We build control cabinets and lose sensors and 24 V controllers to surges that come in on field cables.
We need a slim surge protector for two 24 V lines that clips onto the mounting rail beside the equipment.

1. Volume is 100,000 a year. Cost, assembled and tested, is at most 5 euros.
2. It mounts on a 35 x 7.5 mm top-hat rail to IEC 60715 (TH35), with lips 1 mm thick. It goes on by hand in one movement and comes off with a flat screwdriver at 50 N or less.
3. It is 6.2 mm wide, the pitch of the terminals and printed labels beside it. It measures at most 100 mm across the rail, also while being released, and 90 mm from foot to top.
4. Two separate lines pass through from one end to the other. Each carries 10 A at up to 30 V AC or 42 V DC, behind a 10 A fuse.
5. Each end also has an earth connection for cable shields. Mounting the unit must earth it, with no extra wire.
6. Each line withstands a 1 kA surge (8/20 us) to earth and lets through no more than 250 V.
7. A worn-out protector disconnects itself before it overheats. The line keeps working.
8. Connections are by screw, for copper wires of 0.5 to 4 mm2. They accept gauges A4 (3.6 x 3.1 mm) and B4 (3.5 mm round) of IEC 60947-1.
9. Fitters work from the front with units packed side by side. They use a 0.8 x 4 mm blade or a T15 bit, set to 0.5 Nm.
10. A 60 N pull on a wire neither draws it out nor takes the unit off the rail.
11. It works in a dry cabinet at -25 to +60 C, protected to IP20, and must not feed a fire.

**Design reasoning**

**What 6.2 mm leaves for a clamp**

The width decides most of this design. A 3.5 mm gauge must pass through a metal clamp, which must lie between two insulating walls. The sum is 3.55 (window) + 2 x 0.65 (steel) + 0.11 (play) + 2 x 0.62 (plastic) = 6.2 mm. No two clamps can lie side by side, so all six share one plane.

The loads are:
- **Clamp:** at friction 0.18, 0.5 Nm gives 500 / 0.49 = about 1,000 N. The 0.49 mm is the thread's lead over 2 pi plus the friction arms of thread and tip.
- **Rail:** 60 N on a top wire acts about 55 mm above the rail. It lifts the far lip's catch with 60 x 55 / 35 = about 95 N.
- **Lines:** 10 A each, continuously.

**Six clamps in one plane, reached from the front**

Three tiers step outward by 6.6 mm at each end, at a pitch of 21.4 mm. The lines use the upper two tiers and earth the lowest. The screws lean outward by 12 degrees, so a 4 mm blade passes the tier above with 0.45 mm to spare.

| Choice | Alternative | Why it loses |
|---|---|---|
| Screws leaning 12 degrees | Upright screws | The end face lies 8.9 mm outside the clamp's axis, so with half a blade the steps are at least 10.9 mm. The unit grows from 89.6 to about 107 mm, over 100 |
| Surge parts between the clamp columns | Surge parts below the clamps | A 17 mm disc adds its diameter: 81 + 17 = 98 mm, over 90 |
| Discs in a window of the board | Discs on the board | 1 + 4.5 = 5.5 mm, but only 4.96 mm lies between the walls |
| Varistors | Gas discharge tubes | A 24 V DC supply can keep a struck tube conducting |
| Thermal fuse in the surge branch | Fuse in the line | It would cut off the load as well |
| Latch moulded with the housing | Separate steel spring | The spring strains less, but it adds a piece and a step; the cost aim decides |
| Welded cover | Screwed cover | Screws add pieces and need room for heads |

**A clamp that closes its force in metal**

Each screw turns in place and draws a steel yoke up round a copper bar, which squeezes the wire against the bar. The force runs through screw, bar, wire and yoke, so creep of the plastic does not loosen it. The open clamp is 3.8 mm high, and the throat before it is 3.6 mm wide.

A collar keeps the screw captive. When the yoke reaches its floor, the thread runs out onto a plain tip and the screw turns free. A tail on the yoke hangs in the wire's way, so a wire cannot slip underneath.

The yoke's floor is the hard-worked place. A thin wire in the middle bends it at about 1,000 x 3.55 / 8 / 0.33 = 1,350 MPa, with the grip grooves counted, if the corners stay rigid. The legs are the same strip, so it lies between that and the 2,700 MPa of free ends. Soft strip would fold, and thicker strip does not fit the width. The yoke is therefore to be case-hardened after folding, which the model does not specify yet. Even that may yield, so a stiffer floor or stronger steel is to be worked out before the torque test.

**Holding and earthing in one movement**

A fixed hook takes one lip. Opposite, a latch shoe hangs on two thin webs, 9.1 mm long and 0.62 mm thick at the waist. Its nose reaches 1.4 mm in from the recess's shoulder, and 1.75 mm of travel frees it with 0.35 mm to spare. The strain is about 3 x 0.62 x 1.75 / 9.1² = 3.9%. That is meant for a snap that moves rarely, not a working spring; the grade's allowable strain is still to be checked.

A flat bronze contact does three jobs:
- Its bowed jaw, 0.55 mm open, pinches the 1 mm lip at the hook against an anvil.
- Its two arms are soldered to the earth bars, so the shields' earth path does not depend on board copper. Between arms and anvil the bronze measures at least 2.6 x 1.5 = 3.9 mm2.
- A peg on the latch runs in its eye. The eye ends the latch's travel and takes the 95 N, which bends the 1.5 x 1.5 mm bridge under the peg at about 100 MPa.

**The surge branch and its end of life**

Each line has a 14 mm class varistor for 35 V AC or 45 V DC, rated 2 kA, in series with a 115 C thermal fuse. The fuse lies 0.1 mm from the disc's rim, and heat-conducting silicone joins them. A leaking disc warms its own fuse, which opens the branch only.

The fuse must survive soldering. Its joints lie 10 mm from its body, and the board leaves 5 mm of lead free for a heat sink.

**Pieces and how they are made**

| Piece | Count | Material | Process | What it asks of the shape |
|---|---|---|---|---|
| Housing | 1 | PA6 V0 | Injection moulding | Rooms open toward the cover, 0.5 degrees of draft, thick places cored; a slide for two top slots |
| Cover | 1 | PA6 V0 | Injection moulding | Two-plate mould; 22 pointed studs, 0.2 mm oversize in their holes |
| Earth marker | 1 | PA6 V0 | Injection moulding | Parted across its middle |
| Current bar | 3 right, 3 left | Copper ETP, tinned | Stamping | 1 mm strip; the two hands differ only in the pin |
| Yoke | 6 | Steel DC01, zinc-plated | Stamping and folding, tapping, case-hardening | One strip thickness, rounded bends |
| Screw | 4 line, 2 earth | 23MnB4, zinc-plated | Cold heading, thread rolling | Head no wider than the collar below it |
| Rail contact | 1 | Phosphor bronze, tinned | Stamping | Flat, no bends |
| Board | 1 | FR4 | Etching and routing | 70 um copper on both sides |
| Varistor, thermal fuse, silicone bead | 2 each | Bought | - | 4.96 mm of depth |

At 600,000 clamps a year, folded strip suits the cost aim better than a machined cage.

**Everything enters from one side**

1. Slide a yoke over each bar, turn in its screw and lay the six shut clamps in the housing.
2. Solder varistors and fuses to the board and bond each pair.
3. Lay the board over the bars' pins, then the rail contact over its two pins and the latch's peg.
4. Solder the six pins and the contact's arms in their seats.
5. Add the earth marker and weld on the cover.
6. Condition the plastic in moist air, test the circuits and open the clamps.

**Check against the brief**

| Need | Verdict |
|---|---|
| 1. Cost | Not costed; the 5 euros are to be worked out before release. Served by folded yokes, the moulded-on latch and the welded cover |
| 2. Rail | A 35.0 mm rail has 0.3 mm of play; one at 35.3 mm has none, so fit is to be tested. Release is estimated at 30 N with dry plastic, to be tested, as is pushing on by hand |
| 3. Size | Met at nominal size, if the weld closes flush: 6.2 mm wide, 89.6 mm across (91.4 released, about 96 when also tilted 10 degrees to lift off), 81 mm high |
| 4. Lines | Voltage met: varistor 35 V AC / 45 V DC, thermal fuse 250 / 60, against 30 / 42. The bar's pin carries 10 / 1.8 = 5.6 A/mm2; board heating to be worked out with the tracks, then tested |
| 5. Earth | Layout met. Jaw force is estimated at 43 N, to be tested |
| 6. Surge | Varistor rated 2 kA; let-through voltage to be tested |
| 7. End of life | Parts of the branch placed, but the board's tracks are not in the model yet; fuse timing to be tested |
| 8. Wires | Nominal sizes admit both gauges: 3.55 mm window, 3.6 mm throat, 3.8 mm height. Gauge B4 has only 0.05 mm to spare, so it is to be tested on series parts |
| 9. Access and torque | Access only when wiring from the lowest tier up, because each wire passes over the screw below; the buyer is to be asked whether that will do. Yoke at 0.5 Nm to be tested |
| 10. Pull | To be tested at clamp and latch nose |
| 11. Environment | IP20 met by size: openings to live metal are under 6 mm, against a 12 mm finger. The plastic is a V0 grade; its rating at 0.62 mm walls and the temperature range are to be tested |

The weak spots are the latch's high strain, the yoke's floor and the 0.62 mm walls. They stay open: if they fail, the webs must grow longer, the yoke stronger, and the walls need a grade rated V0 at 0.62 mm. A spent unit is replaced whole.

design.py (build123d, millimetres) builds the pieces and their assembly, and ends with product, the parts list, where each made piece names the folder of its shop programs. Its other words: bodies: what moves as one, the first standing still; joins: how the copies of a body hold; joints: a tree, each at 0 in the pose drawn; stops: copies that meet at the end of a range; couples: gears, screws, belts and cables; order: each copy with the way it comes from, and how far; show: about six seconds of the product at work; stands: false if it is held, hung or bolted down; mounted: what a wall, door or bench holds; in_place: wound, tied or threaded where it sits; limbs: a latch, tab or flap that bends as part of its piece; yearly: how many are made in a year; spec: the ratings, loads, sizes and flows of such a product; tools: tool points with their payload.

FILE: design.py
"""Surge protection terminal for a 35 mm top-hat rail: two lines and earth, 30 V AC / 42 V DC, 10 A."""
from math import cos, degrees, radians, sin

from build123d import *


# Flat pieces lie with X across the rail, Y up and Z along the rail, toward the closed side.
WIDTH, HEIGHT = 6.2, 81
WALL = 0.62  # both sides at the clamps; the cover keeps it out to its edge
PANEL, RIB, PLAY, ROOM, DRAFT = 0.8, 0.7, 0.1, 0.2, 0.5
FACE, INSIDE = WIDTH / 2, WIDTH / 2 - WALL

# Foot for rail TH35 (IEC 60715), with lips 1 thick at their edges
RAIL_FLOOR, RECESS, LIP_SLOT, HOOK_SLOT, LATCH_REACH, NUB = 6.9, 35.3, 1.3, 1.45, 1.4, 0.25
HOOK_X = -16
SHOULDER_X, LIP_Y = HOOK_X + RECESS, RAIL_FLOOR - LIP_SLOT
NOSE_X = SHOULDER_X - LATCH_REACH
SHOE_Y, BASE_Y, WEBS_X, WEB_LEAN = 3.5, 12.4, (31.5, 42.3), 1.9  # the latch's two webs
WEB_ROOT, WEB_WAIST = 0.9, WALL  # waisted, so that they bend evenly
LATCH_TRAVEL, LATCH_SWING = 1.75, 100  # travel of the shoe and radius of its nearly straight path
PEG_X, PEG_Y = (21.05, 23.95), (3.4, 5.5)  # the shoe's peg runs in an eye of the rail contact, which carries it and ends its travel

# Tiers, counted from the top
TIER_OUT, TIER_DOWN, TILT = 6.6, 21.4, 12
MOUTH, END_X = (24.6, 79.6), 30.6  # screw well and end face of the top tier
BASE_X = END_X + 2 * TIER_OUT
BAR_DEPTH = (14, 14, 12.2)  # from a well's mouth to the underside of its bar
FUNNEL_DEPTH, FUNNEL_H, FUNNEL_X = (13.3, 13.3, 10.5), 5.8, 9
CLAMPS = [(side, tier) for side in (1, -1) for tier in range(3)]  # terminals 1 to 6
WELL_D = 4.35
WELL_DEPTH, NECK_D, LEDGE = 2.7, 3.3, 1  # the ledge under the collar takes the screwdriver's push

# Screw: M3, six-lobe socket T15 (ISO 10664) and a slot (ISO 1207) for a 0.8 x 4 blade
THREAD, PITCH = 3, 0.5
TIP_D, TIP_L = 2.3, 1  # the open yoke runs off the thread onto this plain tip, and the screw turns free
HEAD_D, HEAD_H, SLOT_W, SLOT_DEPTH = 4.1, 2, 0.9, 0.9
SOCKET_D, SOCKET_CORE, SOCKET_DEPTH = 3.35, 2.4, 1.6
COLLAR_D, COLLAR_H, END_PLAY = 4.75, 0.8, 0.6  # keeps the screw captive
COLLAR_DEPTH = WELL_DEPTH + END_PLAY + COLLAR_H

# Yoke and current bar
YOKE_L, YOKE_W, YOKE_H = 5.2, 3.55, 5  # length, and the window
YOKE_T, YOKE_R, LEAF_GAP, LEAF_END = 0.65, 0.35, 0.1, 1.6
YOKE_TOP = YOKE_H + 2 * YOKE_T + LEAF_GAP
OPEN, SHUT = 3.8, 0.1  # gap of the open clamp, for gauges A4 and B4 (IEC 60947-1), and of the shut one, as drawn
THROAT_W = 3.6  # the wire's way between housing and cover, before and behind the yoke
TAIL_L, TAIL_W, TAIL_X = 3.4, YOKE_W - 2 * YOKE_R, YOKE_L / 2 + YOKE_R + YOKE_T
POCKET_X, THROAT_X, CHEEK_X = YOKE_L / 2 + PLAY, TAIL_X + ROOM, 8
UNDER = -OPEN - YOKE_T - RIB  # underside of the pocket's floor
SERRATIONS, SERRATION_W, SERRATION_L, SERRATION_DEPTH = (-1.1, 1.1), 0.5, 1.4, 0.2
BAR_T, BAR_R, BAR_W, BAR_NOSE, BAR_NECK = 1, 0.8, 3.3, THROAT_X - PLAY, 3.2
LEG_X, LEG_W = -4.8, 4.8
PIN_Y, PIN_W, PIN_REACH, PIN_HOLE = -7.6, 1.8, 2.2, 2.4  # solder pin, in a plated hole of the board

# Board and its parts, drawn at their largest
BOARD_T, BOARD_FOOT, LEAD_ROW = 1, 16.2, 18.4
DISC_D, DISC_T, DISC_LEAD, DISC_PITCH, DISC_REACH, COAT_D, COAT_REACH = 17, 4.5, 0.8, 7.5, 12.2, 1.5, 10.5
FUSE_D, FUSE_L, FUSE_X, FUSE_LEAD, FUSE_PITCH = 4, 10, 2.9, 1, 30
CLIP_ROOM = 5  # free lead for a heat sink during soldering
BOND_GAP, BOND_X, BOND_T = 0.1, (0.6, 11), 4.4
DISC_X, DISC_Y, FUSE_Y = FUSE_X + BOND_GAP + (FUSE_D + DISC_D) / 2, LEAD_ROW + DISC_REACH, LEAD_ROW + FUSE_PITCH / 2
BOND_Y = (DISC_Y - 4, FUSE_Y + FUSE_L / 2 + 0.3)
LEAD_PLAY, WINDOW_PLAY = 0.3, 0.3

# Rail contact, drawn off the rail: a bowed jaw pinches one lip against an anvil, a tooth stops the other lip's edge,
# and two arms reach the pins of the earth bars
CONTACT_T, CONTACT_FOOT, CONTACT_BACK, TOOTH_X, TOOTH_Y = 1.5, 7.9, 14.1, 27.2, 1.8
ANVIL_X, ANVIL_Y, JAW_X, JAW_GAP, JAW_ROOT = -13, RAIL_FLOOR - NUB - PLAY, -15, 0.55, (-25.7, 6.4)
CONTACT_PINS, CONTACT_HOLE = [(0, 11), (22.5, 11)], 3.2
NOTCH_W, TINE_W = PIN_W + 0.3, 1.25

# Earth marker
TAG_W, TAG_H, TAG_T, TAG_Y = 6, 5.8, 0.7, 15.5
DOVETAIL_Y, DOVETAIL_L, DOVETAIL_NECK, DOVETAIL_END = 17.1, 1.3, 0.9, 1.5

# Pointed studs of the cover, welded ultrasonically into blind holes as shear joints; posts that hold the board and the rail contact
STUD_D, STUD_L, STUD_SHEAR, POINT_D, POINT_L, BOSS_D = 1.4, 1.2, 0.2, 0.6, 1, 2.6
TIER_STUD, CLAMP_STUD, LINE_STUD, EARTH_STUD = (28.4, 77.1), (-4.4, 2.2), (27, 72), (41.9, 25.9)
HOOK_STUD, CROWN_STUD = (-21.4, 7.8), (1.6, 66)
CONTACT_POSTS = [(-15, 12), (11, 11), (25, 15)]
DIMPLES, DIMPLE_D, DIMPLE_DEPTH = [(-18.5, 57.6), (18.5, 57.6)], 2.4, 0.3
POSTS, POST_D = DIMPLES + [(-24.5, 25), (24.5, 25)], 2


def mirrored(points, about=0):
    return [(2 * about - x, *rest) for x, *rest in reversed(points)]


def on_tier(points, tier):
    return [(x + tier * TIER_OUT, y - tier * TIER_DOWN, *r) for x, y, *r in points]


def at_well(points, tier):
    """Points given outward from a screw's axis and upward from the mouth of its well."""
    c, s = cos(radians(TILT)), sin(radians(TILT))
    return on_tier([(MOUTH[0] + a * c + b * s, MOUTH[1] - a * s + b * c, *r) for a, b, *r in points], tier)


def at_bar(points, tier):
    """The same, upward from the underside of the bar."""
    return at_well([(a, b - BAR_DEPTH[tier], *r) for a, b, *r in points], tier)


def box(x0, y0, x1, y1, *r):
    return [(x0, y0, *r), (x1, y0, *r), (x1, y1, *r), (x0, y1, *r)]


def pairs(outlines, about=0):
    return outlines + [mirrored(points, about) for points in outlines]


def web(x, way):
    """One flank of a latch web, from the shoe upward."""
    return [(x - f * WEB_LEAN + way * t / 2, SHOE_Y + f * (BASE_Y - SHOE_Y), r)
            for f, t, r in ((0, WEB_ROOT, 0.5), (0.2, WEB_WAIST, 0), (0.8, WEB_WAIST, 0), (1, WEB_ROOT, 0.5))]


# Outlines are (x, y) or (x, y, corner radius).
STEP = [(22.2, 80.1), (28.8, 78.7), (END_X, 78.5, 0.3), (END_X, 69.3)]
STAIRS = [(18.9, HEIGHT), (19, 80.8), *STEP[1:], *on_tier(STEP, 1), *on_tier(STEP, 2), (42.4, 18.8)]
HOOK = [(-11.6, RAIL_FLOOR), (-12.8, RAIL_FLOOR - NUB), (-14.1, RAIL_FLOOR - NUB), (-14.5, RAIL_FLOOR), (HOOK_X, RAIL_FLOOR),
        (HOOK_X, RAIL_FLOOR - HOOK_SLOT), (-14.4, RAIL_FLOOR - HOOK_SLOT, 0.8), (-13, 3.3, 1.2), (-15.5, 0, 1), (-16.5, 0), (-29, 1.7, 2),
        (-BASE_X, 12, 0.6), (-BASE_X, 17.6, 0.6)]
HEEL = [(28.1, 7.7, 0.3), (23.2, 7.7, 0.3), (22.7, RAIL_FLOOR, 0.3)]
LATCH = [*web(WEBS_X[1], 1)[::-1], (44.2, SHOE_Y, 0.6), (44.7, 5.3, 0.3), (45.8, 5.3, 0.3), (45.8, 1.6, 1), (44.3, 0, 1.5),
         (28.4, 0, 1), (27, 1.3, 1.2), (25.3, 1.2, 0.5), (24.8, 0.1, 0.3), (24, 0.1, 0.3), (23.9, 2, 0.5), (21.8, 1.8, 1), (21, 0, 0.6),
         (19.6, 0.7, 1.5), (NOSE_X, 4.6, 2), (NOSE_X, LIP_Y, 0.2), (22.9, LIP_Y, 0.5), (24.2, 6.8, 0.6), (27.6, 6.8, 1.2),
         (29.5, SHOE_Y, 0.6), *web(WEBS_X[0], -1), (27.9, BASE_Y, 0.5)]
LATCH_WINDOW = web(WEBS_X[0], 1)[::-1] + web(WEBS_X[1], -1)
BODY = [*HEEL, *HOOK, *mirrored(STAIRS), *STAIRS, (BASE_X, 18.4), (BASE_X, BASE_Y)]
CROWN = (-11.6, 77.6, 15.4)  # left, lower and right edge of the block that stands through the cover

# Rail contact and its seat; the tips of jaw and anvil are rounded back to the gap
TINE = [(LEG_X + BAR_T / 2, NOTCH_W / 2 + TINE_W, 0.5), (LEG_X + BAR_T / 2, NOTCH_W / 2, 0.5), (LEG_X - BAR_T / 2 - ROOM, NOTCH_W / 2, 0.3)]
ARM = at_bar([*[(x, PIN_Y - y, r) for x, y, r in TINE], *[(x, PIN_Y + y, r) for x, y, r in TINE[::-1]], (-10, PIN_Y + TINE[0][1], 3)], 2)
JAW = [(-17.5, 12.8, 0.6), (-27, 12.8, 4.5), (-27, 2.7, 4.5), (-13.3, 3.3), (-13.3, ANVIL_Y - JAW_GAP - 0.85), (JAW_X, ANVIL_Y - JAW_GAP + 0.15),
       (-17, 4.5), (-24.5, 5, 2.6), (-24.5, 10.6, 2.6), (-17.5, 11.4, 1), (-17.5, CONTACT_FOOT)]
CONTACT = [*JAW, (ANVIL_X - 1.2, CONTACT_FOOT), (ANVIL_X, ANVIL_Y - 0.75), (ANVIL_X + 1.2, CONTACT_FOOT),
           (SHOULDER_X, CONTACT_FOOT), (SHOULDER_X, TOOTH_Y + 1.5), (SHOULDER_X + 1, TOOTH_Y), (TOOTH_X, TOOTH_Y), (TOOTH_X, 16.4), *ARM,
           (20.5, CONTACT_BACK), (-13, CONTACT_BACK), (-15, 16.7), (-19.5, 16.7), *mirrored(ARM), (-25.5, 16.4), (-23, CONTACT_BACK),
           (-17.5, CONTACT_BACK, 0.6)]
CONTACT_EYE = box(PEG_X[0] - PLAY, PEG_Y[0] - PLAY, PEG_X[1] + LATCH_TRAVEL, PEG_Y[1] + ROOM, 0.4)
CONTACT_SEAT = [(-27.4, 13.4), (-27.4, 2.4), (-11.4, 2.4), (-11.4, CONTACT_FOOT - PLAY), (18.4, CONTACT_FOOT - PLAY), (18.4, 6.4),
                (22.8, 6.4), (23.6, 7.2), (TOOTH_X + PLAY, 7.2), (TOOTH_X + PLAY, 15), (28.8, 17), (20, 17), (20, CONTACT_BACK + PLAY), (-12.6, CONTACT_BACK + PLAY),
                (-12.6, 17), (-27, 17), (-24, 14.3), (-24, 13.4)]
NOSE_RELIEF = [(NOSE_X - 1, -1), (TOOTH_X + ROOM, -1), (TOOTH_X + ROOM, LIP_Y), (29, LIP_Y), (28, 7.3), (23.4, 7.3), (23, 6.3), (NOSE_X - 1, 6.3)]
PEG = box(PEG_X[0], PEG_Y[0], PEG_X[1], PEG_Y[1], 0.4)

# Marker grooves: section across the face and into it
GROOVE_W, GROOVE_STEP, CROWN_MIDDLE, GROOVE_PITCH, GROOVE_Y = 6.5, 0.5, 1.6, 13.2, 72.9
GROOVE = [(2.1, 1), (2.1, -1.2, 0.3), (2.6, -1.5, 0.2), (2.6, -2.4, 0.6)]
TOP_SLOT_X, TOP_SLOT_Z, TOP_SLOT_W, TOP_SLOT_L, TOP_SLOT_DEPTH = 16, 0.4, 1.4, 2.2, 1.3

# Pockets in the closed side
DEEP, SHALLOW, NOSE_DEPTH = 4.8, 2.8, 2
DEEP_POCKETS = [
    # under the two top grooves
    *pairs([[(4, 80.1), (4, 73.9), (7.3, 73.9), (7.3, 77.6), (5.6, 77.6, 0.6), (5, 78.4), (5, 80.1)],
            [(4, 72.8), (4, 69.7), (5.5, 69.7), (6.1, 68.5), (7.3, 68.5), (7.3, 72.8)],
            [(6, 67.4), (6, 65.6), (4.6, 62.8), (8.5, 62.8), (7.3, 64.1), (7.3, 67.4)],
            [(9.9, 65.8), (9.9, 64.2), (8.9, 62.8), (10.8, 62.8), (11, 63.9), (11.8, 64.4), (11.8, 65.8)],
            box(8.3, 69.7, 13.9, 72.8), box(8.3, 66.9, 11.8, 68.6)], CROWN_MIDDLE),
    [(-10.7, 80.2), (-10.7, 73.9), (-5.1, 73.9), (-5.1, 77.6), (-8, 77.6, 0.6), (-8.7, 78.4), (-8.7, 80.2)],
    [(8.3, 77.6), (8.3, 73.9), (13.9, 73.9), (13.9, 77.7), (14.6, 78.2), (14.6, 80.2), (11.9, 80.2), (11.9, 78.4), (11.2, 77.6, 0.6)],
    [(12.8, 68.6), (12.8, 67.4), (13.4, 67), (13.4, 66.1), (12.8, 65.7), (12.8, 64.1), (13.5, 63.7), (13.5, 62.8), (14.6, 62.8), (15.8, 68.6)],
    # beside the clamps
    *pairs([[(15.5, 80.2), (15.5, 78.1), (15, 77.2), (16.6, 77.2), (16.6, 80.2)],
            [(17.7, 80.2), (17.7, 76.6), (20.1, 76.1), (20.5, 77.8), (19.1, 78.4), (19.1, 80)],
            [(18, 75.4), (18, 70.1), (18.7, 70.1), (19.1, 72.8), (19.8, 73), (20.2, 75)],
            [(39.5, 29.2), (39.4, 27.8), (40.2, 26.9), (41, 27), (40.6, 27.9), (40.6, 29.2)],
            *[on_tier([(26.6, 70.9), (26, 67.5), (27.3, 66.4), (29.3, 68.8), (27.6, 69.2), (27.4, 70.9)], tier) for tier in (0, 1)]]),
    # ends of the base
    box(-42.5, 13.2, -28.2, 15.3), box(29.9, 13.2, 34.4, 15.3), box(35.5, 13.2, 40.2, 15.3),
    [(-41.8, 11.9), (-34.3, 6.6), (-34.3, 11.9)], [(-33.2, 11.9), (-33.2, 5.8), (-28.9, 2.7), (-28.1, 2.7), (-28.1, 11.9)]]
NOSE_POCKETS = [[(19.1, 4.1), (19.9, 2.3), (22.6, 3.3), (22.6, 4.9), (21.4, 4.9), (21, 4.3)],
                [(23.8, 2.6), (27.2, 2.4), (28.1, 4.2), (26.9, 5.8), (24.9, 5.8), (23.8, 4.8)]]
SHOE_SLOT = [(28.3, 2.7, 0.8), (28.3, 0.9, 0.8), (29.6, 0.9), (30.1, 1.4), (30.6, 1), (38.4, 1), (38.9, 1.4), (39.4, 1), (41.9, 1, 0.8), (41.9, 2.7, 0.8)]
SHALLOW_POCKETS = [
    # beside the rail contact
    *[box(x0, 14.2, x1, 15.1) for x0, x1 in ((-20, -13.3), (-12.2, -6.6), (-5.6, 4.9), (5.9, 15.3), (16.3, 20.8))],
    box(-6, 7.9, -2.3, 9.4, 0.6), box(11.1, 9.2, 14.8, 10.7, 0.6), [(-20, 2.7), (-20, 1.3), (-16.3, 0.8), (-15.8, 2.1)],
    [(-15.2, 6.4), (-13.6, 13, 0.8), (-11.5, 13, 0.8), (-12.6, 8.7), (-12.2, 8), (-13.7, 7.6), (-14, 6.4)]]
EYE, EYE_D = (42.2, 14.3), 2
WINDOWS = pairs([at_well(box(-2, -7.7, 2, -5.8), tier) for tier in (0, 1)])

# Cores on the open side
CORES = [
    [(0, 76.9), (0, 68.9), (-1.7, 68.5), (-1.7, 65.4), (-0.5, 62.9), (3.7, 62.9), (4.9, 65.4), (4.9, 68.5), (3.2, 68.9), (3.2, 76.9)],
    [(-11.5, 76.8), (-16.8, 76.2), (-16.8, 69.4), (-15.8, 69.2), (-14.6, 62.9), (-9.4, 62.9), (-9.4, 68.9), (-11.5, 68.9)],
    box(-14.6, 77.5, -12, 80.2), box(-27, 3.4, -17.4, 13.3), box(1.7, 8, 10.3, 13.3), box(15.6, 8.5, 20.8, 13.3), box(24.2, 8.5, 27.1, 13.3),
    [(-10.8, 13.3), (-11.4, 8), (-6.8, 8), (-6.8, 10.2), (-1.7, 10.2), (-1.7, 13.3)], box(14.7, 69.5, 16.8, 76.2),
    *pairs([[(38.3, 16), (41.3, 16), (41.3, 18.6), (38.9, 19.2)]])]
OPEN_CORES = [box(0, 78.2, 3.2, 80.2), box(42.6, 1.1, 44.7, 2.8)]  # in crown and latch
NOTCHES = pairs([on_tier([(30.9, 68.8), (28.4, 66), (30.9, 65.4)], tier) for tier in (0, 1)])  # above the line funnels
STUDS = [HOOK_STUD, CROWN_STUD, *CONTACT_PINS, *[(side * x, y) for side, tier in CLAMPS for x, y in (
    on_tier([TIER_STUD], tier) + at_bar([CLAMP_STUD], tier) + (on_tier([LINE_STUD], tier) if tier < 2 else [EARTH_STUD]))]]
PIN_CUT = [(-LEG_W / 2 - 1, UNDER), (BOARD_T / 2, UNDER, 0.3), (BOARD_T / 2, PIN_Y + PIN_W / 2, 0.3), (0.3 - PIN_REACH, PIN_Y + PIN_W / 2),
           (-PIN_REACH, PIN_Y + 0.5), (-PIN_REACH, PIN_Y - 0.5), (0.9 - PIN_REACH, PIN_Y - 1.7), (-LEG_W / 2 - 1, PIN_Y - 1.7)]  # frees a bar's pin
BAR_PINS = [(side * x, y) for side, tier in CLAMPS for x, y in at_bar([(LEG_X, PIN_Y)], tier)]


def profile(points, radius=0):
    """A face on the XY plane; corners without a radius of their own take the one given."""
    with BuildSketch() as sketch:
        Polygon(*[p[:2] for p in points], align=None)
        for x, y, *own in points:
            if r := own[0] if own else radius:
                fillet(sketch.vertices().sort_by_distance((x, y))[0], r)
    face = sketch.face()
    return face if face.normal_at().Z > 0 else -face


def drafted(points, start, end, radius=0):
    """A prism from one Z to another, which narrows on its way."""
    with BuildPart() as prism:
        with BuildSketch(Plane.XY.offset(start)):
            add(profile(points, radius))
        extrude(amount=end - start)
        draft(prism.faces().filter_by(Plane.XY, reverse=True), Plane((0, 0, start), z_dir=(0, 0, end - start)), DRAFT)
    return prism.part


def clamp_plane(side, tier, depth=0):
    """Z along the screw and X out along the wire, so far under the mouth of the well."""
    (x, y), = at_well([(0, -depth)], tier)
    c, s = cos(radians(TILT)), sin(radians(TILT))
    return Plane((side * x, y, 0), x_dir=(side * c, -s, 0), z_dir=(side * s, c, 0))


def funnel(tier):
    """The wire's way in, with the seat of the bar's nose and the slot of the yoke's tail"""
    mouth, roof, tail = BAR_DEPTH[tier] - FUNNEL_DEPTH[tier], BAR_T + PLAY, -OPEN - TAIL_L - ROOM
    return at_bar([(POCKET_X, roof), (THROAT_X, roof), (THROAT_X, 0), (FUNNEL_X, mouth), (FUNNEL_X, mouth - FUNNEL_H),
                   (THROAT_X, -OPEN), (THROAT_X, tail), (POCKET_X, tail)], tier)


def clamp_rooms(tier):
    """Groove of the screw's collar; pocket of the yoke with the funnel and the seat of the bar's leg"""
    half, ledge, floor, leg = POCKET_X, -COLLAR_DEPTH - PLAY / 2, -OPEN - YOKE_T, BAR_T / 2 + PLAY
    end = PIN_Y - PIN_W / 2 - ROOM
    return [at_well(box(-half, ledge, half, -WELL_DEPTH), tier),
            at_well([(-half, ledge - LEDGE), (half, ledge - LEDGE)], tier) + funnel(tier) + at_bar([
                (half, floor), (-half, floor), (-half, -PLAY), (LEG_X + leg, -PLAY, BAR_R), (LEG_X + leg, end), (LEG_X - leg, end),
                (LEG_X - leg, BAR_T + PLAY, BAR_R + BAR_T), (-half, BAR_T + PLAY)], tier)]


def cheek(side, tier):
    """The ramp on the closed side that narrows a funnel to the yoke's window"""
    with BuildPart() as ramp:
        with BuildSketch(clamp_plane(side, tier, BAR_DEPTH[tier])):
            add(profile([(x, -side * z) for x, z in ((POCKET_X, THROAT_W / 2), (THROAT_X, THROAT_W / 2), (CHEEK_X, INSIDE), (POCKET_X, FACE))]))
        extrude(amount=OPEN + TAIL_L + 1, both=True)
    return ramp.part


def board_room():
    """Follows the walls of the six clamps"""
    wall, back, tail = -POCKET_X - RIB, LEG_X - BAR_T / 2 - ROOM - RIB, -OPEN - TAIL_L - ROOM - RIB
    half = []
    for tier in range(3):
        if tier:
            half += at_well([(wall, -0.1)], tier) + at_bar([(wall, 4.2), (back, 4.2, 1)], tier)
        half += at_bar([(back, UNDER), (POCKET_X - RIB, UNDER)], tier)
        if tier < 2:
            half += at_bar([(POCKET_X - RIB, tail), (THROAT_X + RIB, tail), (THROAT_X + RIB, -4.8)], tier)
    half += [(half[-1][0] - 0.7, BOARD_FOOT - ROOM)]
    return half + mirrored(half)


def window(play):
    """Room for the varistors and their fuses"""
    with BuildSketch() as room:
        with Locations((DISC_X, DISC_Y), (-DISC_X, DISC_Y)):
            Circle(DISC_D / 2 + play)
        add(profile(box(-BOND_X[1] - play, BOND_Y[0] - play, BOND_X[1] + play, BOND_Y[1] + play), 0.5))
    return room.face()


def groove_places():
    top = [Location((CROWN_MIDDLE + way * GROOVE_PITCH / 2, HEIGHT)) for way in (1, -1)]
    return top + [Location((side * x, y), -side * 90) for side, tier in CLAMPS for x, y in on_tier([(END_X, GROOVE_Y)], tier)]


def housing_block():
    """The housing before it is hollowed: body, hook and latch."""
    with BuildPart() as block:
        add(drafted(BODY + LATCH, -INSIDE, FACE))
        with BuildSketch(Plane.XY.offset(-INSIDE)):  # latch and crown take the full width
            add(profile(LATCH[:-1] + [(28.4, BASE_Y), (28.4, BASE_Y + WALL), (BASE_X, BASE_Y + WALL), (BASE_X, BASE_Y)]))
            add(profile(box(*CROWN, HEIGHT)))
        extrude(amount=-WALL)
        with Locations(*groove_places()):  # seats of the markers
            add(drafted(box(-GROOVE_W / 2, -GROOVE_STEP, GROOVE_W / 2, 1), FACE, -FACE), mode=Mode.SUBTRACT)
    return block.part


def side_pockets():
    with BuildPart() as pockets:
        add([drafted(points, FACE, FACE - DEEP, 0.25) for points in DEEP_POCKETS])
        add([drafted(points, FACE, FACE - SHALLOW, 0.25) for points in SHALLOW_POCKETS])
        add([drafted(points, FACE, FACE - NOSE_DEPTH, 0.25) for points in NOSE_POCKETS])
        add([drafted(points, FACE, INSIDE, 0.2) for points in WINDOWS])
        add(drafted(SHOE_SLOT, FACE, -FACE, 0.25))  # right through: it eases the webs and keeps the shoe level
        with BuildSketch(Plane.XY.offset(FACE)), Locations(EYE):
            Circle(EYE_D / 2)
        extrude(amount=-SHALLOW)
        with BuildSketch(Plane.XY.offset(FACE)), Locations(*DIMPLES):
            Circle(DIMPLE_D / 2)
        extrude(amount=-DIMPLE_DEPTH)
    return pockets.part


def screw_well(side, tier):
    """Seats of a screw's head and neck, open toward the cover."""
    with BuildPart() as well:
        for d, depth in ((WELL_D, COLLAR_DEPTH), (NECK_D, COLLAR_DEPTH + 2 * LEDGE)):
            with BuildSketch(clamp_plane(side, tier, depth)):
                with BuildLine():
                    arc = CenterArc((0, 0), d / 2, -side * DRAFT, -side * (180 - 2 * DRAFT))
                    wide = d / 2 + FACE * sin(radians(DRAFT))
                    Polyline(arc @ 0, (wide, side * FACE), (-wide, side * FACE), arc @ 1)
                make_face()
            extrude(amount=depth + 0.3)
    return well.part


def make_housing():
    floor, seat = FACE - PANEL, -BOARD_T / 2
    rooms = [drafted(points, -INSIDE, floor, 0.3) for points in [board_room(), *CORES, *NOTCHES]]
    rooms += [drafted(points, -FACE, floor, 0.3) for points in OPEN_CORES]
    rooms += [screw_well(side, tier) for side, tier in CLAMPS]
    rooms += [place * drafted(GROOVE + mirrored(GROOVE), -FACE, INSIDE) for place in groove_places()]
    rooms += [drafted(LATCH_WINDOW, -FACE, FACE), drafted(CONTACT_SEAT, -INSIDE, seat), drafted(NOSE_RELIEF, -FACE, seat + ROOM)]
    rooms += [extrude(window(2 * WINDOW_PLAY), INSIDE), Pos(BASE_X, DOVETAIL_Y) * drafted(dovetail(PLAY), -INSIDE, INSIDE)]
    for tier in range(3):
        wire_end = at_bar(box(LEG_X, -OPEN, 0, BAR_T / 2), tier)  # the wire stops on the bar's leg
        groove, pocket = clamp_rooms(tier)
        rooms += [drafted(points, -INSIDE, INSIDE) for points in pairs([groove])]
        rooms += [drafted(points, -INSIDE, INSIDE) - cheek(side, tier) for side, points in zip((1, -1), pairs([pocket]))]
        rooms += [drafted(points, -INSIDE, THROAT_W / 2) for points in pairs([wire_end])]
    block, pockets, peg = housing_block(), side_pockets(), drafted(PEG, seat + ROOM, -INSIDE)
    with BuildPart() as housing:
        add(block)
        add(rooms, mode=Mode.SUBTRACT)
        add(peg)
        with BuildSketch(Plane.XY.offset(floor)), Locations(HOOK_STUD, CROWN_STUD):
            Circle(BOSS_D / 2)
        extrude(amount=-floor - INSIDE, taper=DRAFT)
        with BuildSketch(Plane.XY.offset(floor)), Locations(*POSTS):
            Circle(POST_D / 2 + WALL)
        extrude(amount=BOARD_T / 2 - floor)
        with BuildSketch(Plane.XY.offset(seat)), Locations(*CONTACT_PINS):
            Circle((CONTACT_HOLE - PLAY) / 2)
        pins = extrude(amount=-INSIDE - seat)
        chamfer(pins.edges().group_by(Axis.Z)[0], 0.3)
        with Locations((TOP_SLOT_X, HEIGHT, TOP_SLOT_Z), (-TOP_SLOT_X, HEIGHT, TOP_SLOT_Z)):
            Box(TOP_SLOT_W, 2 * TOP_SLOT_DEPTH, TOP_SLOT_L, mode=Mode.SUBTRACT)
        add(pockets, mode=Mode.SUBTRACT)
        with BuildSketch(Plane.XY.offset(-INSIDE)), Locations(*STUDS):
            Circle((STUD_D - STUD_SHEAR) / 2)
        extrude(amount=STUD_L + POINT_L + ROOM, mode=Mode.SUBTRACT)
    return housing.part


def make_cover():
    left, low, right = CROWN
    near, far, foot = -POCKET_X - PLAY, LEG_X + BAR_T / 2 + PLAY, PLAY - OPEN
    pillars = pairs([at_bar([(far, foot), (near, foot), (near, -PLAY), (far, -PLAY, BAR_R)], tier) for tier in range(3)])
    funnels = [offset(profile(points), -PLAY, kind=Kind.INTERSECTION) for points in pairs([funnel(tier) for tier in range(3)])]
    cheeks = [mirror(cheek(*clamp) & extrude(face, INSIDE, dir=(0, 0, 1)), Plane.XY) for clamp, face in zip(CLAMPS, funnels)]
    with BuildPart() as cover:
        with BuildSketch(Plane.XY.offset(-INSIDE)):
            add(profile(BODY[:-1] + [(x, BASE_Y + WALL + PLAY) for x in (BASE_X, LATCH[-1][0])]))
            add(profile(box(left - PLAY, low - PLAY, right + PLAY, HEIGHT + 1)), mode=Mode.SUBTRACT)
        extrude(amount=-WALL)
        with BuildSketch(Plane.XY.offset(-INSIDE)):  # thicker panel that enters the board's room
            add(profile(board_room()))
            offset(amount=-3 * PLAY, kind=Kind.INTERSECTION)
            add(window(2 * WINDOW_PLAY), mode=Mode.SUBTRACT)
        extrude(amount=PANEL - WALL)
        for side, tier in CLAMPS:  # tongues that close the screw wells
            with BuildSketch(clamp_plane(side, tier)):
                with Locations((0, side * (INSIDE - 0.5))):
                    Rectangle(WELL_D - ROOM, 1)
                Circle(WELL_D / 2, mode=Mode.SUBTRACT)
            extrude(amount=-WELL_DEPTH)
        add(cheeks)
        with BuildSketch(Plane.XY.offset(-INSIDE)):  # seats inside the bends of the bars
            add([profile(points) for points in pillars])
        extrude(amount=INSIDE - THROAT_W / 2)
        with BuildSketch(Plane.XY.offset(-INSIDE)), Locations(*STUDS):
            Circle(STUD_D / 2)
        extrude(amount=STUD_L)
        with Locations(*[(x, y, STUD_L + POINT_L / 2 - INSIDE) for x, y in STUDS]):
            Cone(STUD_D / 2, POINT_D / 2, POINT_L)
        with BuildSketch(Plane.XY.offset(-INSIDE)), Locations(*POSTS):
            Circle(POST_D / 2)
        extrude(amount=INSIDE - BOARD_T / 2)
        with BuildSketch(Plane.XY.offset(-INSIDE)), Locations(*CONTACT_POSTS):
            Circle(POST_D / 2)
        extrude(amount=INSIDE - BOARD_T / 2 - CONTACT_T - PLAY)
    return cover.part


def dovetail(play=0):
    neck, end, length = DOVETAIL_NECK / 2 + play, DOVETAIL_END / 2 + play, DOVETAIL_L + play
    return [(0.2, -neck), (0.2, neck), (-0.4, neck), (-0.9, end), (-length, end), (-length, -end), (-0.9, -end), (-0.4, -neck)]


def make_earth_marker():
    with BuildPart() as marker:
        add(drafted(box(0, -TAG_H / 2, TAG_T, TAG_H / 2), 0, TAG_W / 2, 0.15))
        with Locations((0, DOVETAIL_Y - TAG_Y)):
            add(drafted(dovetail(), 0, INSIDE - PLAY))
        mirror(about=Plane.XY)
    return marker.part


def socket():
    """Six lobes, as arcs."""
    mean = (SOCKET_D + SOCKET_CORE) / 4
    with BuildSketch() as lobes:
        with BuildLine():
            for k in range(6):
                for middle, half, r in ((60 * k, 11, SOCKET_D / 2), (60 * k + 30, 19, SOCKET_CORE / 2)):
                    ThreePointArc(*[Vector(d, 0).rotate(Axis.Z, middle + a) for d, a in ((mean, -half), (r, 0), (mean, half))])
        make_face()
    return lobes.face()


def shank_length(tier):
    return BAR_DEPTH[tier] - BAR_T - COLLAR_DEPTH


def screw_section(length, shank=THREAD):
    top = COLLAR_H + HEAD_H
    return [(0, -length), (TIP_D / 2, -length, 0.2), (TIP_D / 2, TIP_L - length), (shank / 2, TIP_L - length + (shank - TIP_D) / 2),
            (shank / 2, 0, 0.1), (COLLAR_D / 2, 0, 0.15), (COLLAR_D / 2, COLLAR_H, 0.1), (HEAD_D / 2, COLLAR_H), (HEAD_D / 2, top, 0.3), (0, top)]


def clamp_screw(length):
    """Origin under the collar."""
    lobes = socket()
    with BuildPart() as screw:
        with BuildSketch(Plane.XZ):
            add(profile(screw_section(length)))
        revolve(axis=Axis.Z)
        with BuildSketch(Plane.XY.offset(COLLAR_H + HEAD_H)):
            add(lobes)
        extrude(amount=-SOCKET_DEPTH, mode=Mode.SUBTRACT)
        with Locations((0, 0, COLLAR_H + HEAD_H)):
            Box(COLLAR_D, SLOT_W, 2 * SLOT_DEPTH, mode=Mode.SUBTRACT)
    return screw.part


def make_line_screw():
    return clamp_screw(shank_length(0))


def make_earth_screw():
    return clamp_screw(shank_length(2))


def make_yoke():
    """Folded from strip; the two threaded leaves spring under load and lock the screw.
    Z out along the wire, Y along the screw, origin on the floor"""
    t, r, big = YOKE_T, YOKE_R, YOKE_R + YOKE_T
    inner, outer = YOKE_W / 2, YOKE_W / 2 + t
    with BuildPart() as yoke:
        with BuildSketch():
            add(profile([(-LEAF_END, YOKE_H + t), (outer, YOKE_H + t, big), (outer, -t, big), (-outer, -t, big), (-outer, YOKE_TOP, big),
                         (outer, YOKE_TOP), (outer, YOKE_TOP - t), (-inner, YOKE_TOP - t, r), (-inner, 0, r), (inner, 0, r), (inner, YOKE_H, r),
                         (-LEAF_END, YOKE_H)]))
        extrude(amount=YOKE_L / 2, both=True)
        with BuildSketch(Plane.ZY):  # the tail keeps a wire from going under the floor
            add(profile([(0, 0), (TAIL_X, 0, big), (TAIL_X, -TAIL_L), (TAIL_X - t, -TAIL_L), (TAIL_X - t, -t, r), (0, -t)]))
        extrude(amount=TAIL_W / 2, both=True)
        with Locations(*[(0, 0, z) for z in SERRATIONS]):
            Box(SERRATION_L, 2 * SERRATION_DEPTH, SERRATION_W, mode=Mode.SUBTRACT)
        with BuildSketch(Plane.ZX.offset(YOKE_TOP)):
            Circle(THREAD / 2)
        extrude(amount=YOKE_H - YOKE_TOP - 1, mode=Mode.SUBTRACT)
    return yoke.part


def current_bar(side):
    """Origin on its underside, under the screw; the leg passes behind the board, and its pin points to the cover"""
    inner, outer, end = LEG_X + BAR_T / 2, LEG_X - BAR_T / 2, PIN_Y - PIN_W / 2
    with BuildPart() as bar:
        with BuildSketch(Plane.XZ):
            add(profile([(BAR_NOSE, 0), (BAR_NOSE, BAR_T), (outer, BAR_T, BAR_R + BAR_T), (outer, end), (inner, end), (inner, 0, BAR_R)]))
        extrude(amount=LEG_W / 2, both=True)
        with BuildSketch():
            add(profile(box(-BAR_NECK, BAR_W / 2, BAR_NOSE + 1, LEG_W), 0.5))
            mirror(about=Plane.XZ)
        extrude(amount=BAR_T, mode=Mode.SUBTRACT)
        with BuildSketch(Plane.YZ.offset(outer)):
            add(profile([(-side * z, *rest) for z, *rest in PIN_CUT]))
        extrude(amount=BAR_T, mode=Mode.SUBTRACT)
        with Locations(*[(x, 0) for x in SERRATIONS]):
            Box(SERRATION_W, SERRATION_L, 2 * SERRATION_DEPTH, mode=Mode.SUBTRACT)
    return bar.part


def make_current_bar():
    return current_bar(1)


def make_current_bar_left():
    return current_bar(-1)


def make_rail_contact():
    with BuildPart() as contact:
        with BuildSketch():
            add(profile(CONTACT, CONTACT_T / 2))
            add(profile(CONTACT_EYE), mode=Mode.SUBTRACT)
            with Locations(*CONTACT_PINS):
                Circle(CONTACT_HOLE / 2, mode=Mode.SUBTRACT)
        extrude(amount=CONTACT_T)
    return contact.part


def make_board():
    """It lies on the pins of the bars; varistors and fuses lie in its window"""
    edge, legs, clips = UNDER - ROOM, DISC_X + DISC_PITCH / 2 + COAT_D, FUSE_X + FUSE_D / 2 + 0.5
    half = []
    for tier in range(3):
        half += at_bar([(LEG_X - 1.9, edge, 0.8) if tier else (LEG_X - 0.8, edge), (0.2 if tier < 2 else -2.2, edge, 1)], tier)
    half += [(half[-1][0] - 0.6, BOARD_FOOT, 0.3)]
    with BuildPart() as board:
        with BuildSketch():
            add(profile(half + mirrored(half)))
            add(window(WINDOW_PLAY), mode=Mode.SUBTRACT)
            add(profile(box(-legs, DISC_Y - COAT_REACH - PLAY, legs, DISC_Y), 0.5), mode=Mode.SUBTRACT)
            add(profile(box(-clips, FUSE_Y, clips, FUSE_Y + FUSE_L / 2 + CLIP_ROOM), 1), mode=Mode.SUBTRACT)
            with Locations(*BAR_PINS):
                Circle(PIN_HOLE / 2, mode=Mode.SUBTRACT)
            with Locations((0, FUSE_Y)), GridLocations(2 * FUSE_X, FUSE_PITCH, 2, 2):
                Circle((FUSE_LEAD + LEAD_PLAY) / 2, mode=Mode.SUBTRACT)
            with Locations((DISC_X, LEAD_ROW), (-DISC_X, LEAD_ROW)), GridLocations(DISC_PITCH, 0, 2, 1):
                Circle((DISC_LEAD + LEAD_PLAY) / 2, mode=Mode.SUBTRACT)
        extrude(amount=BOARD_T)
    return board.part


def lead(d, x, *path):
    """A wire that leaves a body along Y, follows the points (y, z) and turns down through the board."""
    points = [(x, y, z) for y, z in (*path, (path[-1][0], -BOARD_T / 2 - 0.8))]
    with BuildPart() as wire:
        with BuildLine():
            FilletPolyline(*points, radius=0.75 * d)
        with BuildSketch(Plane(points[0], z_dir=(0, 1, 0))):
            Circle(d / 2)
        sweep()
    return wire.part


def make_varistor():
    z = (BOARD_T + DISC_LEAD) / 2
    leads = [lead(DISC_LEAD, way * DISC_PITCH / 2, (0, z), (-DISC_REACH, z)) for way in (1, -1)]
    with BuildPart() as varistor:
        Cylinder(DISC_D / 2, DISC_T)
        fillet(varistor.edges().filter_by(GeomType.CIRCLE), 1.8)
        with Locations((0, -COAT_REACH / 2, z)), GridLocations(DISC_PITCH, 0, 2, 1):  # the coat runs down the leads
            Cylinder(COAT_D / 2, COAT_REACH, rotation=(90, 0, 0))
        add(leads)
    return varistor.part


def make_thermal_fuse():
    z, crank = (BOARD_T + FUSE_LEAD) / 2, FUSE_L / 2 + CLIP_ROOM - 0.4
    leads = [lead(FUSE_LEAD, 0, (0, 0), (way * (crank - 1.2), 0), (way * crank, z), (way * FUSE_PITCH / 2, z)) for way in (1, -1)]
    with BuildPart() as fuse:
        Cylinder(FUSE_D / 2, FUSE_L, rotation=(90, 0, 0))
        add(leads)
    return fuse.part


def make_thermal_bond():
    """Embeds a fuse and the rim of its own varistor"""
    bodies = [Pos(FUSE_X, FUSE_Y) * make_thermal_fuse(), Pos(DISC_X, DISC_Y) * make_varistor()]
    with BuildPart() as bead:
        with BuildSketch():
            add(profile(box(BOND_X[0], BOND_Y[0], BOND_X[1], BOND_Y[1]), 0.3))
        extrude(amount=BOND_T / 2, both=True)
        add(bodies, mode=Mode.SUBTRACT)
    return bead.part


UPRIGHT = Plane((0, 0, 0), x_dir=(0, -1, 0), z_dir=(-1, 0, 0)).location


def in_clamp(side, tier, depth):
    return UPRIGHT * clamp_plane(side, tier, depth).location


if __name__ == "__main__":
    line_screw, earth_screw, yoke = make_line_screw(), make_earth_screw(), make_yoke()
    bar, left_bar = make_current_bar(), make_current_bar_left()
    varistor, fuse, bond = make_varistor(), make_thermal_fuse(), make_thermal_bond()
    assembly = Compound(children=[
        UPRIGHT * make_housing(),  # Housing-1
        UPRIGHT * make_cover(),  # Cover-1
        UPRIGHT * Pos(BASE_X, TAG_Y) * make_earth_marker(),  # Earth marker-1
        UPRIGHT * Pos(Z=-BOARD_T / 2) * make_board(),  # Board-1
        UPRIGHT * Pos(Z=-BOARD_T / 2 - CONTACT_T) * make_rail_contact(),  # Rail contact-1
        *[in_clamp(1, tier, BAR_DEPTH[tier]) * bar for tier in range(3)],  # Current bar
        *[in_clamp(-1, tier, BAR_DEPTH[tier]) * left_bar for tier in range(3)],  # Current bar left
        *[in_clamp(side, tier, BAR_DEPTH[tier] + SHUT) * Plane.YZ.location * yoke for side, tier in CLAMPS],  # Yoke
        *[in_clamp(side, tier, COLLAR_DEPTH) * line_screw for side, tier in CLAMPS if tier < 2],  # Line screw
        *[in_clamp(side, 2, COLLAR_DEPTH) * earth_screw for side in (1, -1)],  # Earth screw
        *[UPRIGHT * Pos(side * DISC_X, DISC_Y) * varistor for side in (1, -1)],  # Varistor
        *[UPRIGHT * Pos(side * FUSE_X, FUSE_Y) * fuse for side in (1, -1)],  # Thermal fuse
        *[UPRIGHT * Rot(Y=angle) * bond for angle in (0, 180)],  # Thermal bond
    ])

PLASTIC = {"material": "PA6 V0", "finish": "#56726f plastic"}
SCREWS = ["Line screw-1", "Line screw-2", "Earth screw-1", "Line screw-3", "Line screw-4", "Earth screw-2"]
TRAVEL = OPEN - SHUT
SIX, TURN, OPEN_SIDE = range(1, 7), 360 * TRAVEL / PITCH, {"from": [1, 0, 0], "travel": 10}
TERMINALS = [(n, screw, in_clamp(side, tier, BAR_DEPTH[tier]).z_axis) for n, screw, (side, tier) in zip(SIX, SCREWS, CLAMPS)]
BARS = [f"{name}-{n}" for name in ("Current bar", "Current bar left") for n in (1, 2, 3)]
VARISTORS, FUSES, BONDS = [[f"{name}-1", f"{name}-2"] for name in ("Varistor", "Thermal fuse", "Thermal bond")]
RELEASE, JAW_BEND = degrees(LATCH_TRAVEL / LATCH_SWING), 2.9
product = {
    "name": "DIN rail surge protection terminal",
    "yearly": 100000,
    "pieces": {
        "Housing": {"folder": "housing", **PLASTIC},
        "Cover": {"folder": "cover", **PLASTIC},
        "Earth marker": {"folder": "earth_marker", "material": "PA6 V0", "finish": "#77bb54 plastic"},
        "Board": {"folder": "board", "material": "FR4", "finish": "green plastic"},
        "Rail contact": {"folder": "rail_contact", "material": "phosphor bronze", "finish": "tin"},
        "Current bar": {"folder": "current_bar", "material": "copper ETP", "finish": "tin"},
        "Current bar left": {"folder": "current_bar_left", "material": "copper ETP", "finish": "tin"},
        "Yoke": {"folder": "yoke", "material": "steel DC01", "finish": "zinc steel"},
        "Line screw": {"folder": "line_screw", "material": "bolt steel 23MnB4", "finish": "zinc steel"},
        "Earth screw": {"folder": "earth_screw", "material": "bolt steel 23MnB4", "finish": "zinc steel"},
        "Varistor": {"bought": "high-surge disc varistor 14 mm (17 x 4.5 at most), 35 V AC 45 V DC, 2 kA, in-line leads, formed",
                     "finish": "blue plastic", "grams": 2},
        "Thermal fuse": {"bought": "axial ceramic thermal fuse 4 x 10, 115 C 15 A, 250 V AC 60 V DC, surge 3 kA, leads formed",
                         "finish": "white plastic", "grams": 0.6},
        "Thermal bond": {"bought": "heat-conducting silicone adhesive 1.5 W/mK, 200 C, one bead", "finish": "white rubber", "grams": 0.4}},
    "bodies": {"frame": ["Housing-1"], **{f"screw {n}": [screw] for n, screw, _ in TERMINALS}, **{f"yoke {n}": [f"Yoke-{n}"] for n in SIX}},
    "joins": [["Housing-1", "Cover-1", "weld"],
              *[[copy, "Board-1", "solder"] for copy in ["Rail contact-1", *BARS, *VARISTORS, *FUSES]],
              *[["Rail contact-1", bar, "solder"] for bar in BARS[2::3]],
              *[[bond, copy, "glue"] for bond, copy in zip(2 * BONDS, FUSES + VARISTORS)]],
    # Each screw also floats along its axis, between the two faces of its collar's groove
    "joints": [joint for n, _, axis in TERMINALS for joint in (
        {"name": f"screw {n}", "type": "hinge", "on": "frame", "moves": f"screw {n}", "at": axis.position, "axis": -axis.direction, "range": [-TURN, 0]},
        {"name": f"yoke {n}", "type": "slide", "on": "frame", "moves": f"yoke {n}", "at": axis.position, "axis": axis.direction, "range": [-TRAVEL, 0]})],
    "couples": [{"follows": f"yoke {n}", "drive": f"screw {n}", "ratio": PITCH / 360, "between": [f"Yoke-{n}", screw]} for n, screw, _ in TERMINALS],
    # The stops of an empty clamp; in use the yoke stops on the wire
    "stops": [{"joint": f"yoke {n}", "at": at, "between": [f"Yoke-{n}", copy]} for n, bar in zip(SIX, BARS) for at, copy in ((-TRAVEL, "Housing-1"), (0, bar))]
    + [{"joint": "latch", "at": RELEASE, "between": ["Housing-1", "Rail contact-1"]}],
    "limbs": [
        {"name": "latch", "of": "Housing-1", "box": [[NOSE_X - 1, -1, -WIDTH], [BASE_X + 3, RAIL_FLOOR - 0.05, WIDTH]],
         "at": [0, -PEG_X[0], LIP_Y + LATCH_SWING], "axis": [-1, 0, 0], "range": [0, RELEASE]},
        {"name": "earth jaw", "of": "Rail contact-1", "box": [[-28, 2, -1], [-13, ANVIL_Y - ROOM, 2]],
         "at": [(BOARD_T + CONTACT_T) / 2, -JAW_ROOT[0], JAW_ROOT[1]], "axis": [1, 0, 0], "range": [0, JAW_BEND]}],
    # Each clamp goes in by itself, screwed shut, and is opened at the end; the pins are soldered with the bars in their seats
    "order": [
        {"put": ["Housing-1"]},
        *[step for (n, screw, axis), bar, clamp in zip(TERMINALS, BARS, CLAMPS) for step in (
            {"group": f"clamp {n}", "steps": [
                {"put": [bar]},
                {"put": [f"Yoke-{n}"], "from": in_clamp(*clamp, 0).x_axis.direction, "travel": 10},
                {"put": [screw], "from": axis.direction, "travel": 10}]},  # turned in by its thread
            {"put": [f"@clamp {n}"], **OPEN_SIDE})],
        {"group": "circuit", "steps": [
            {"put": ["Board-1"]},
            {"put": VARISTORS, "from": [-1, 0, 0], "travel": 10},
            {"put": FUSES, "from": [-1, 0, 0], "travel": 10},
            {"put": BONDS, "in_place": "poured"}]},
        {"put": ["@circuit"], **OPEN_SIDE},
        {"put": ["Rail contact-1"], **OPEN_SIDE},
        {"put": ["Earth marker-1"], **OPEN_SIDE},
        {"put": ["Cover-1"], **OPEN_SIDE}],
    "show": [{"move": {"latch": RELEASE, "earth jaw": JAW_BEND}, "seconds": 0.7}, {"move": {"latch": 0}, "seconds": 0.3},
             {"move": {f"screw {n}": -TURN for n in SIX}, "seconds": 2}, {"move": {f"screw {n}": 0 for n in SIX}, "seconds": 3}],
    "stands": False, "mounted": ["Housing-1"],
    "spec": {"mates": [["Housing-1", "DIN foot", [0, -HOOK_X - RECESS / 2, RAIL_FLOOR], [0, 0, -1]]], "size": [WIDTH, 89.6, HEIGHT], "grams": 42,
             "volts": 24, "amps": 10, "hz": 50, "ka": 1, "watts_lost": 0.6, "ip": 20,  # AC or DC; ka holds behind a 10 A fuse upstream
             # With the latch levered open, the body tilts about its hook before it lifts off
             "swap": {"pull": [0, 0, 1], "grip": "Housing-1", "release": "latch", "live": False, "tools": True},
             "work": [{"drive": "screw 1", "by": "hand", "out": "yoke 1", "travel": TRAVEL, "newtons": 1000}],
             "loads": [{"joint": "screw 1", "newton_metres": 0.5}]},
}
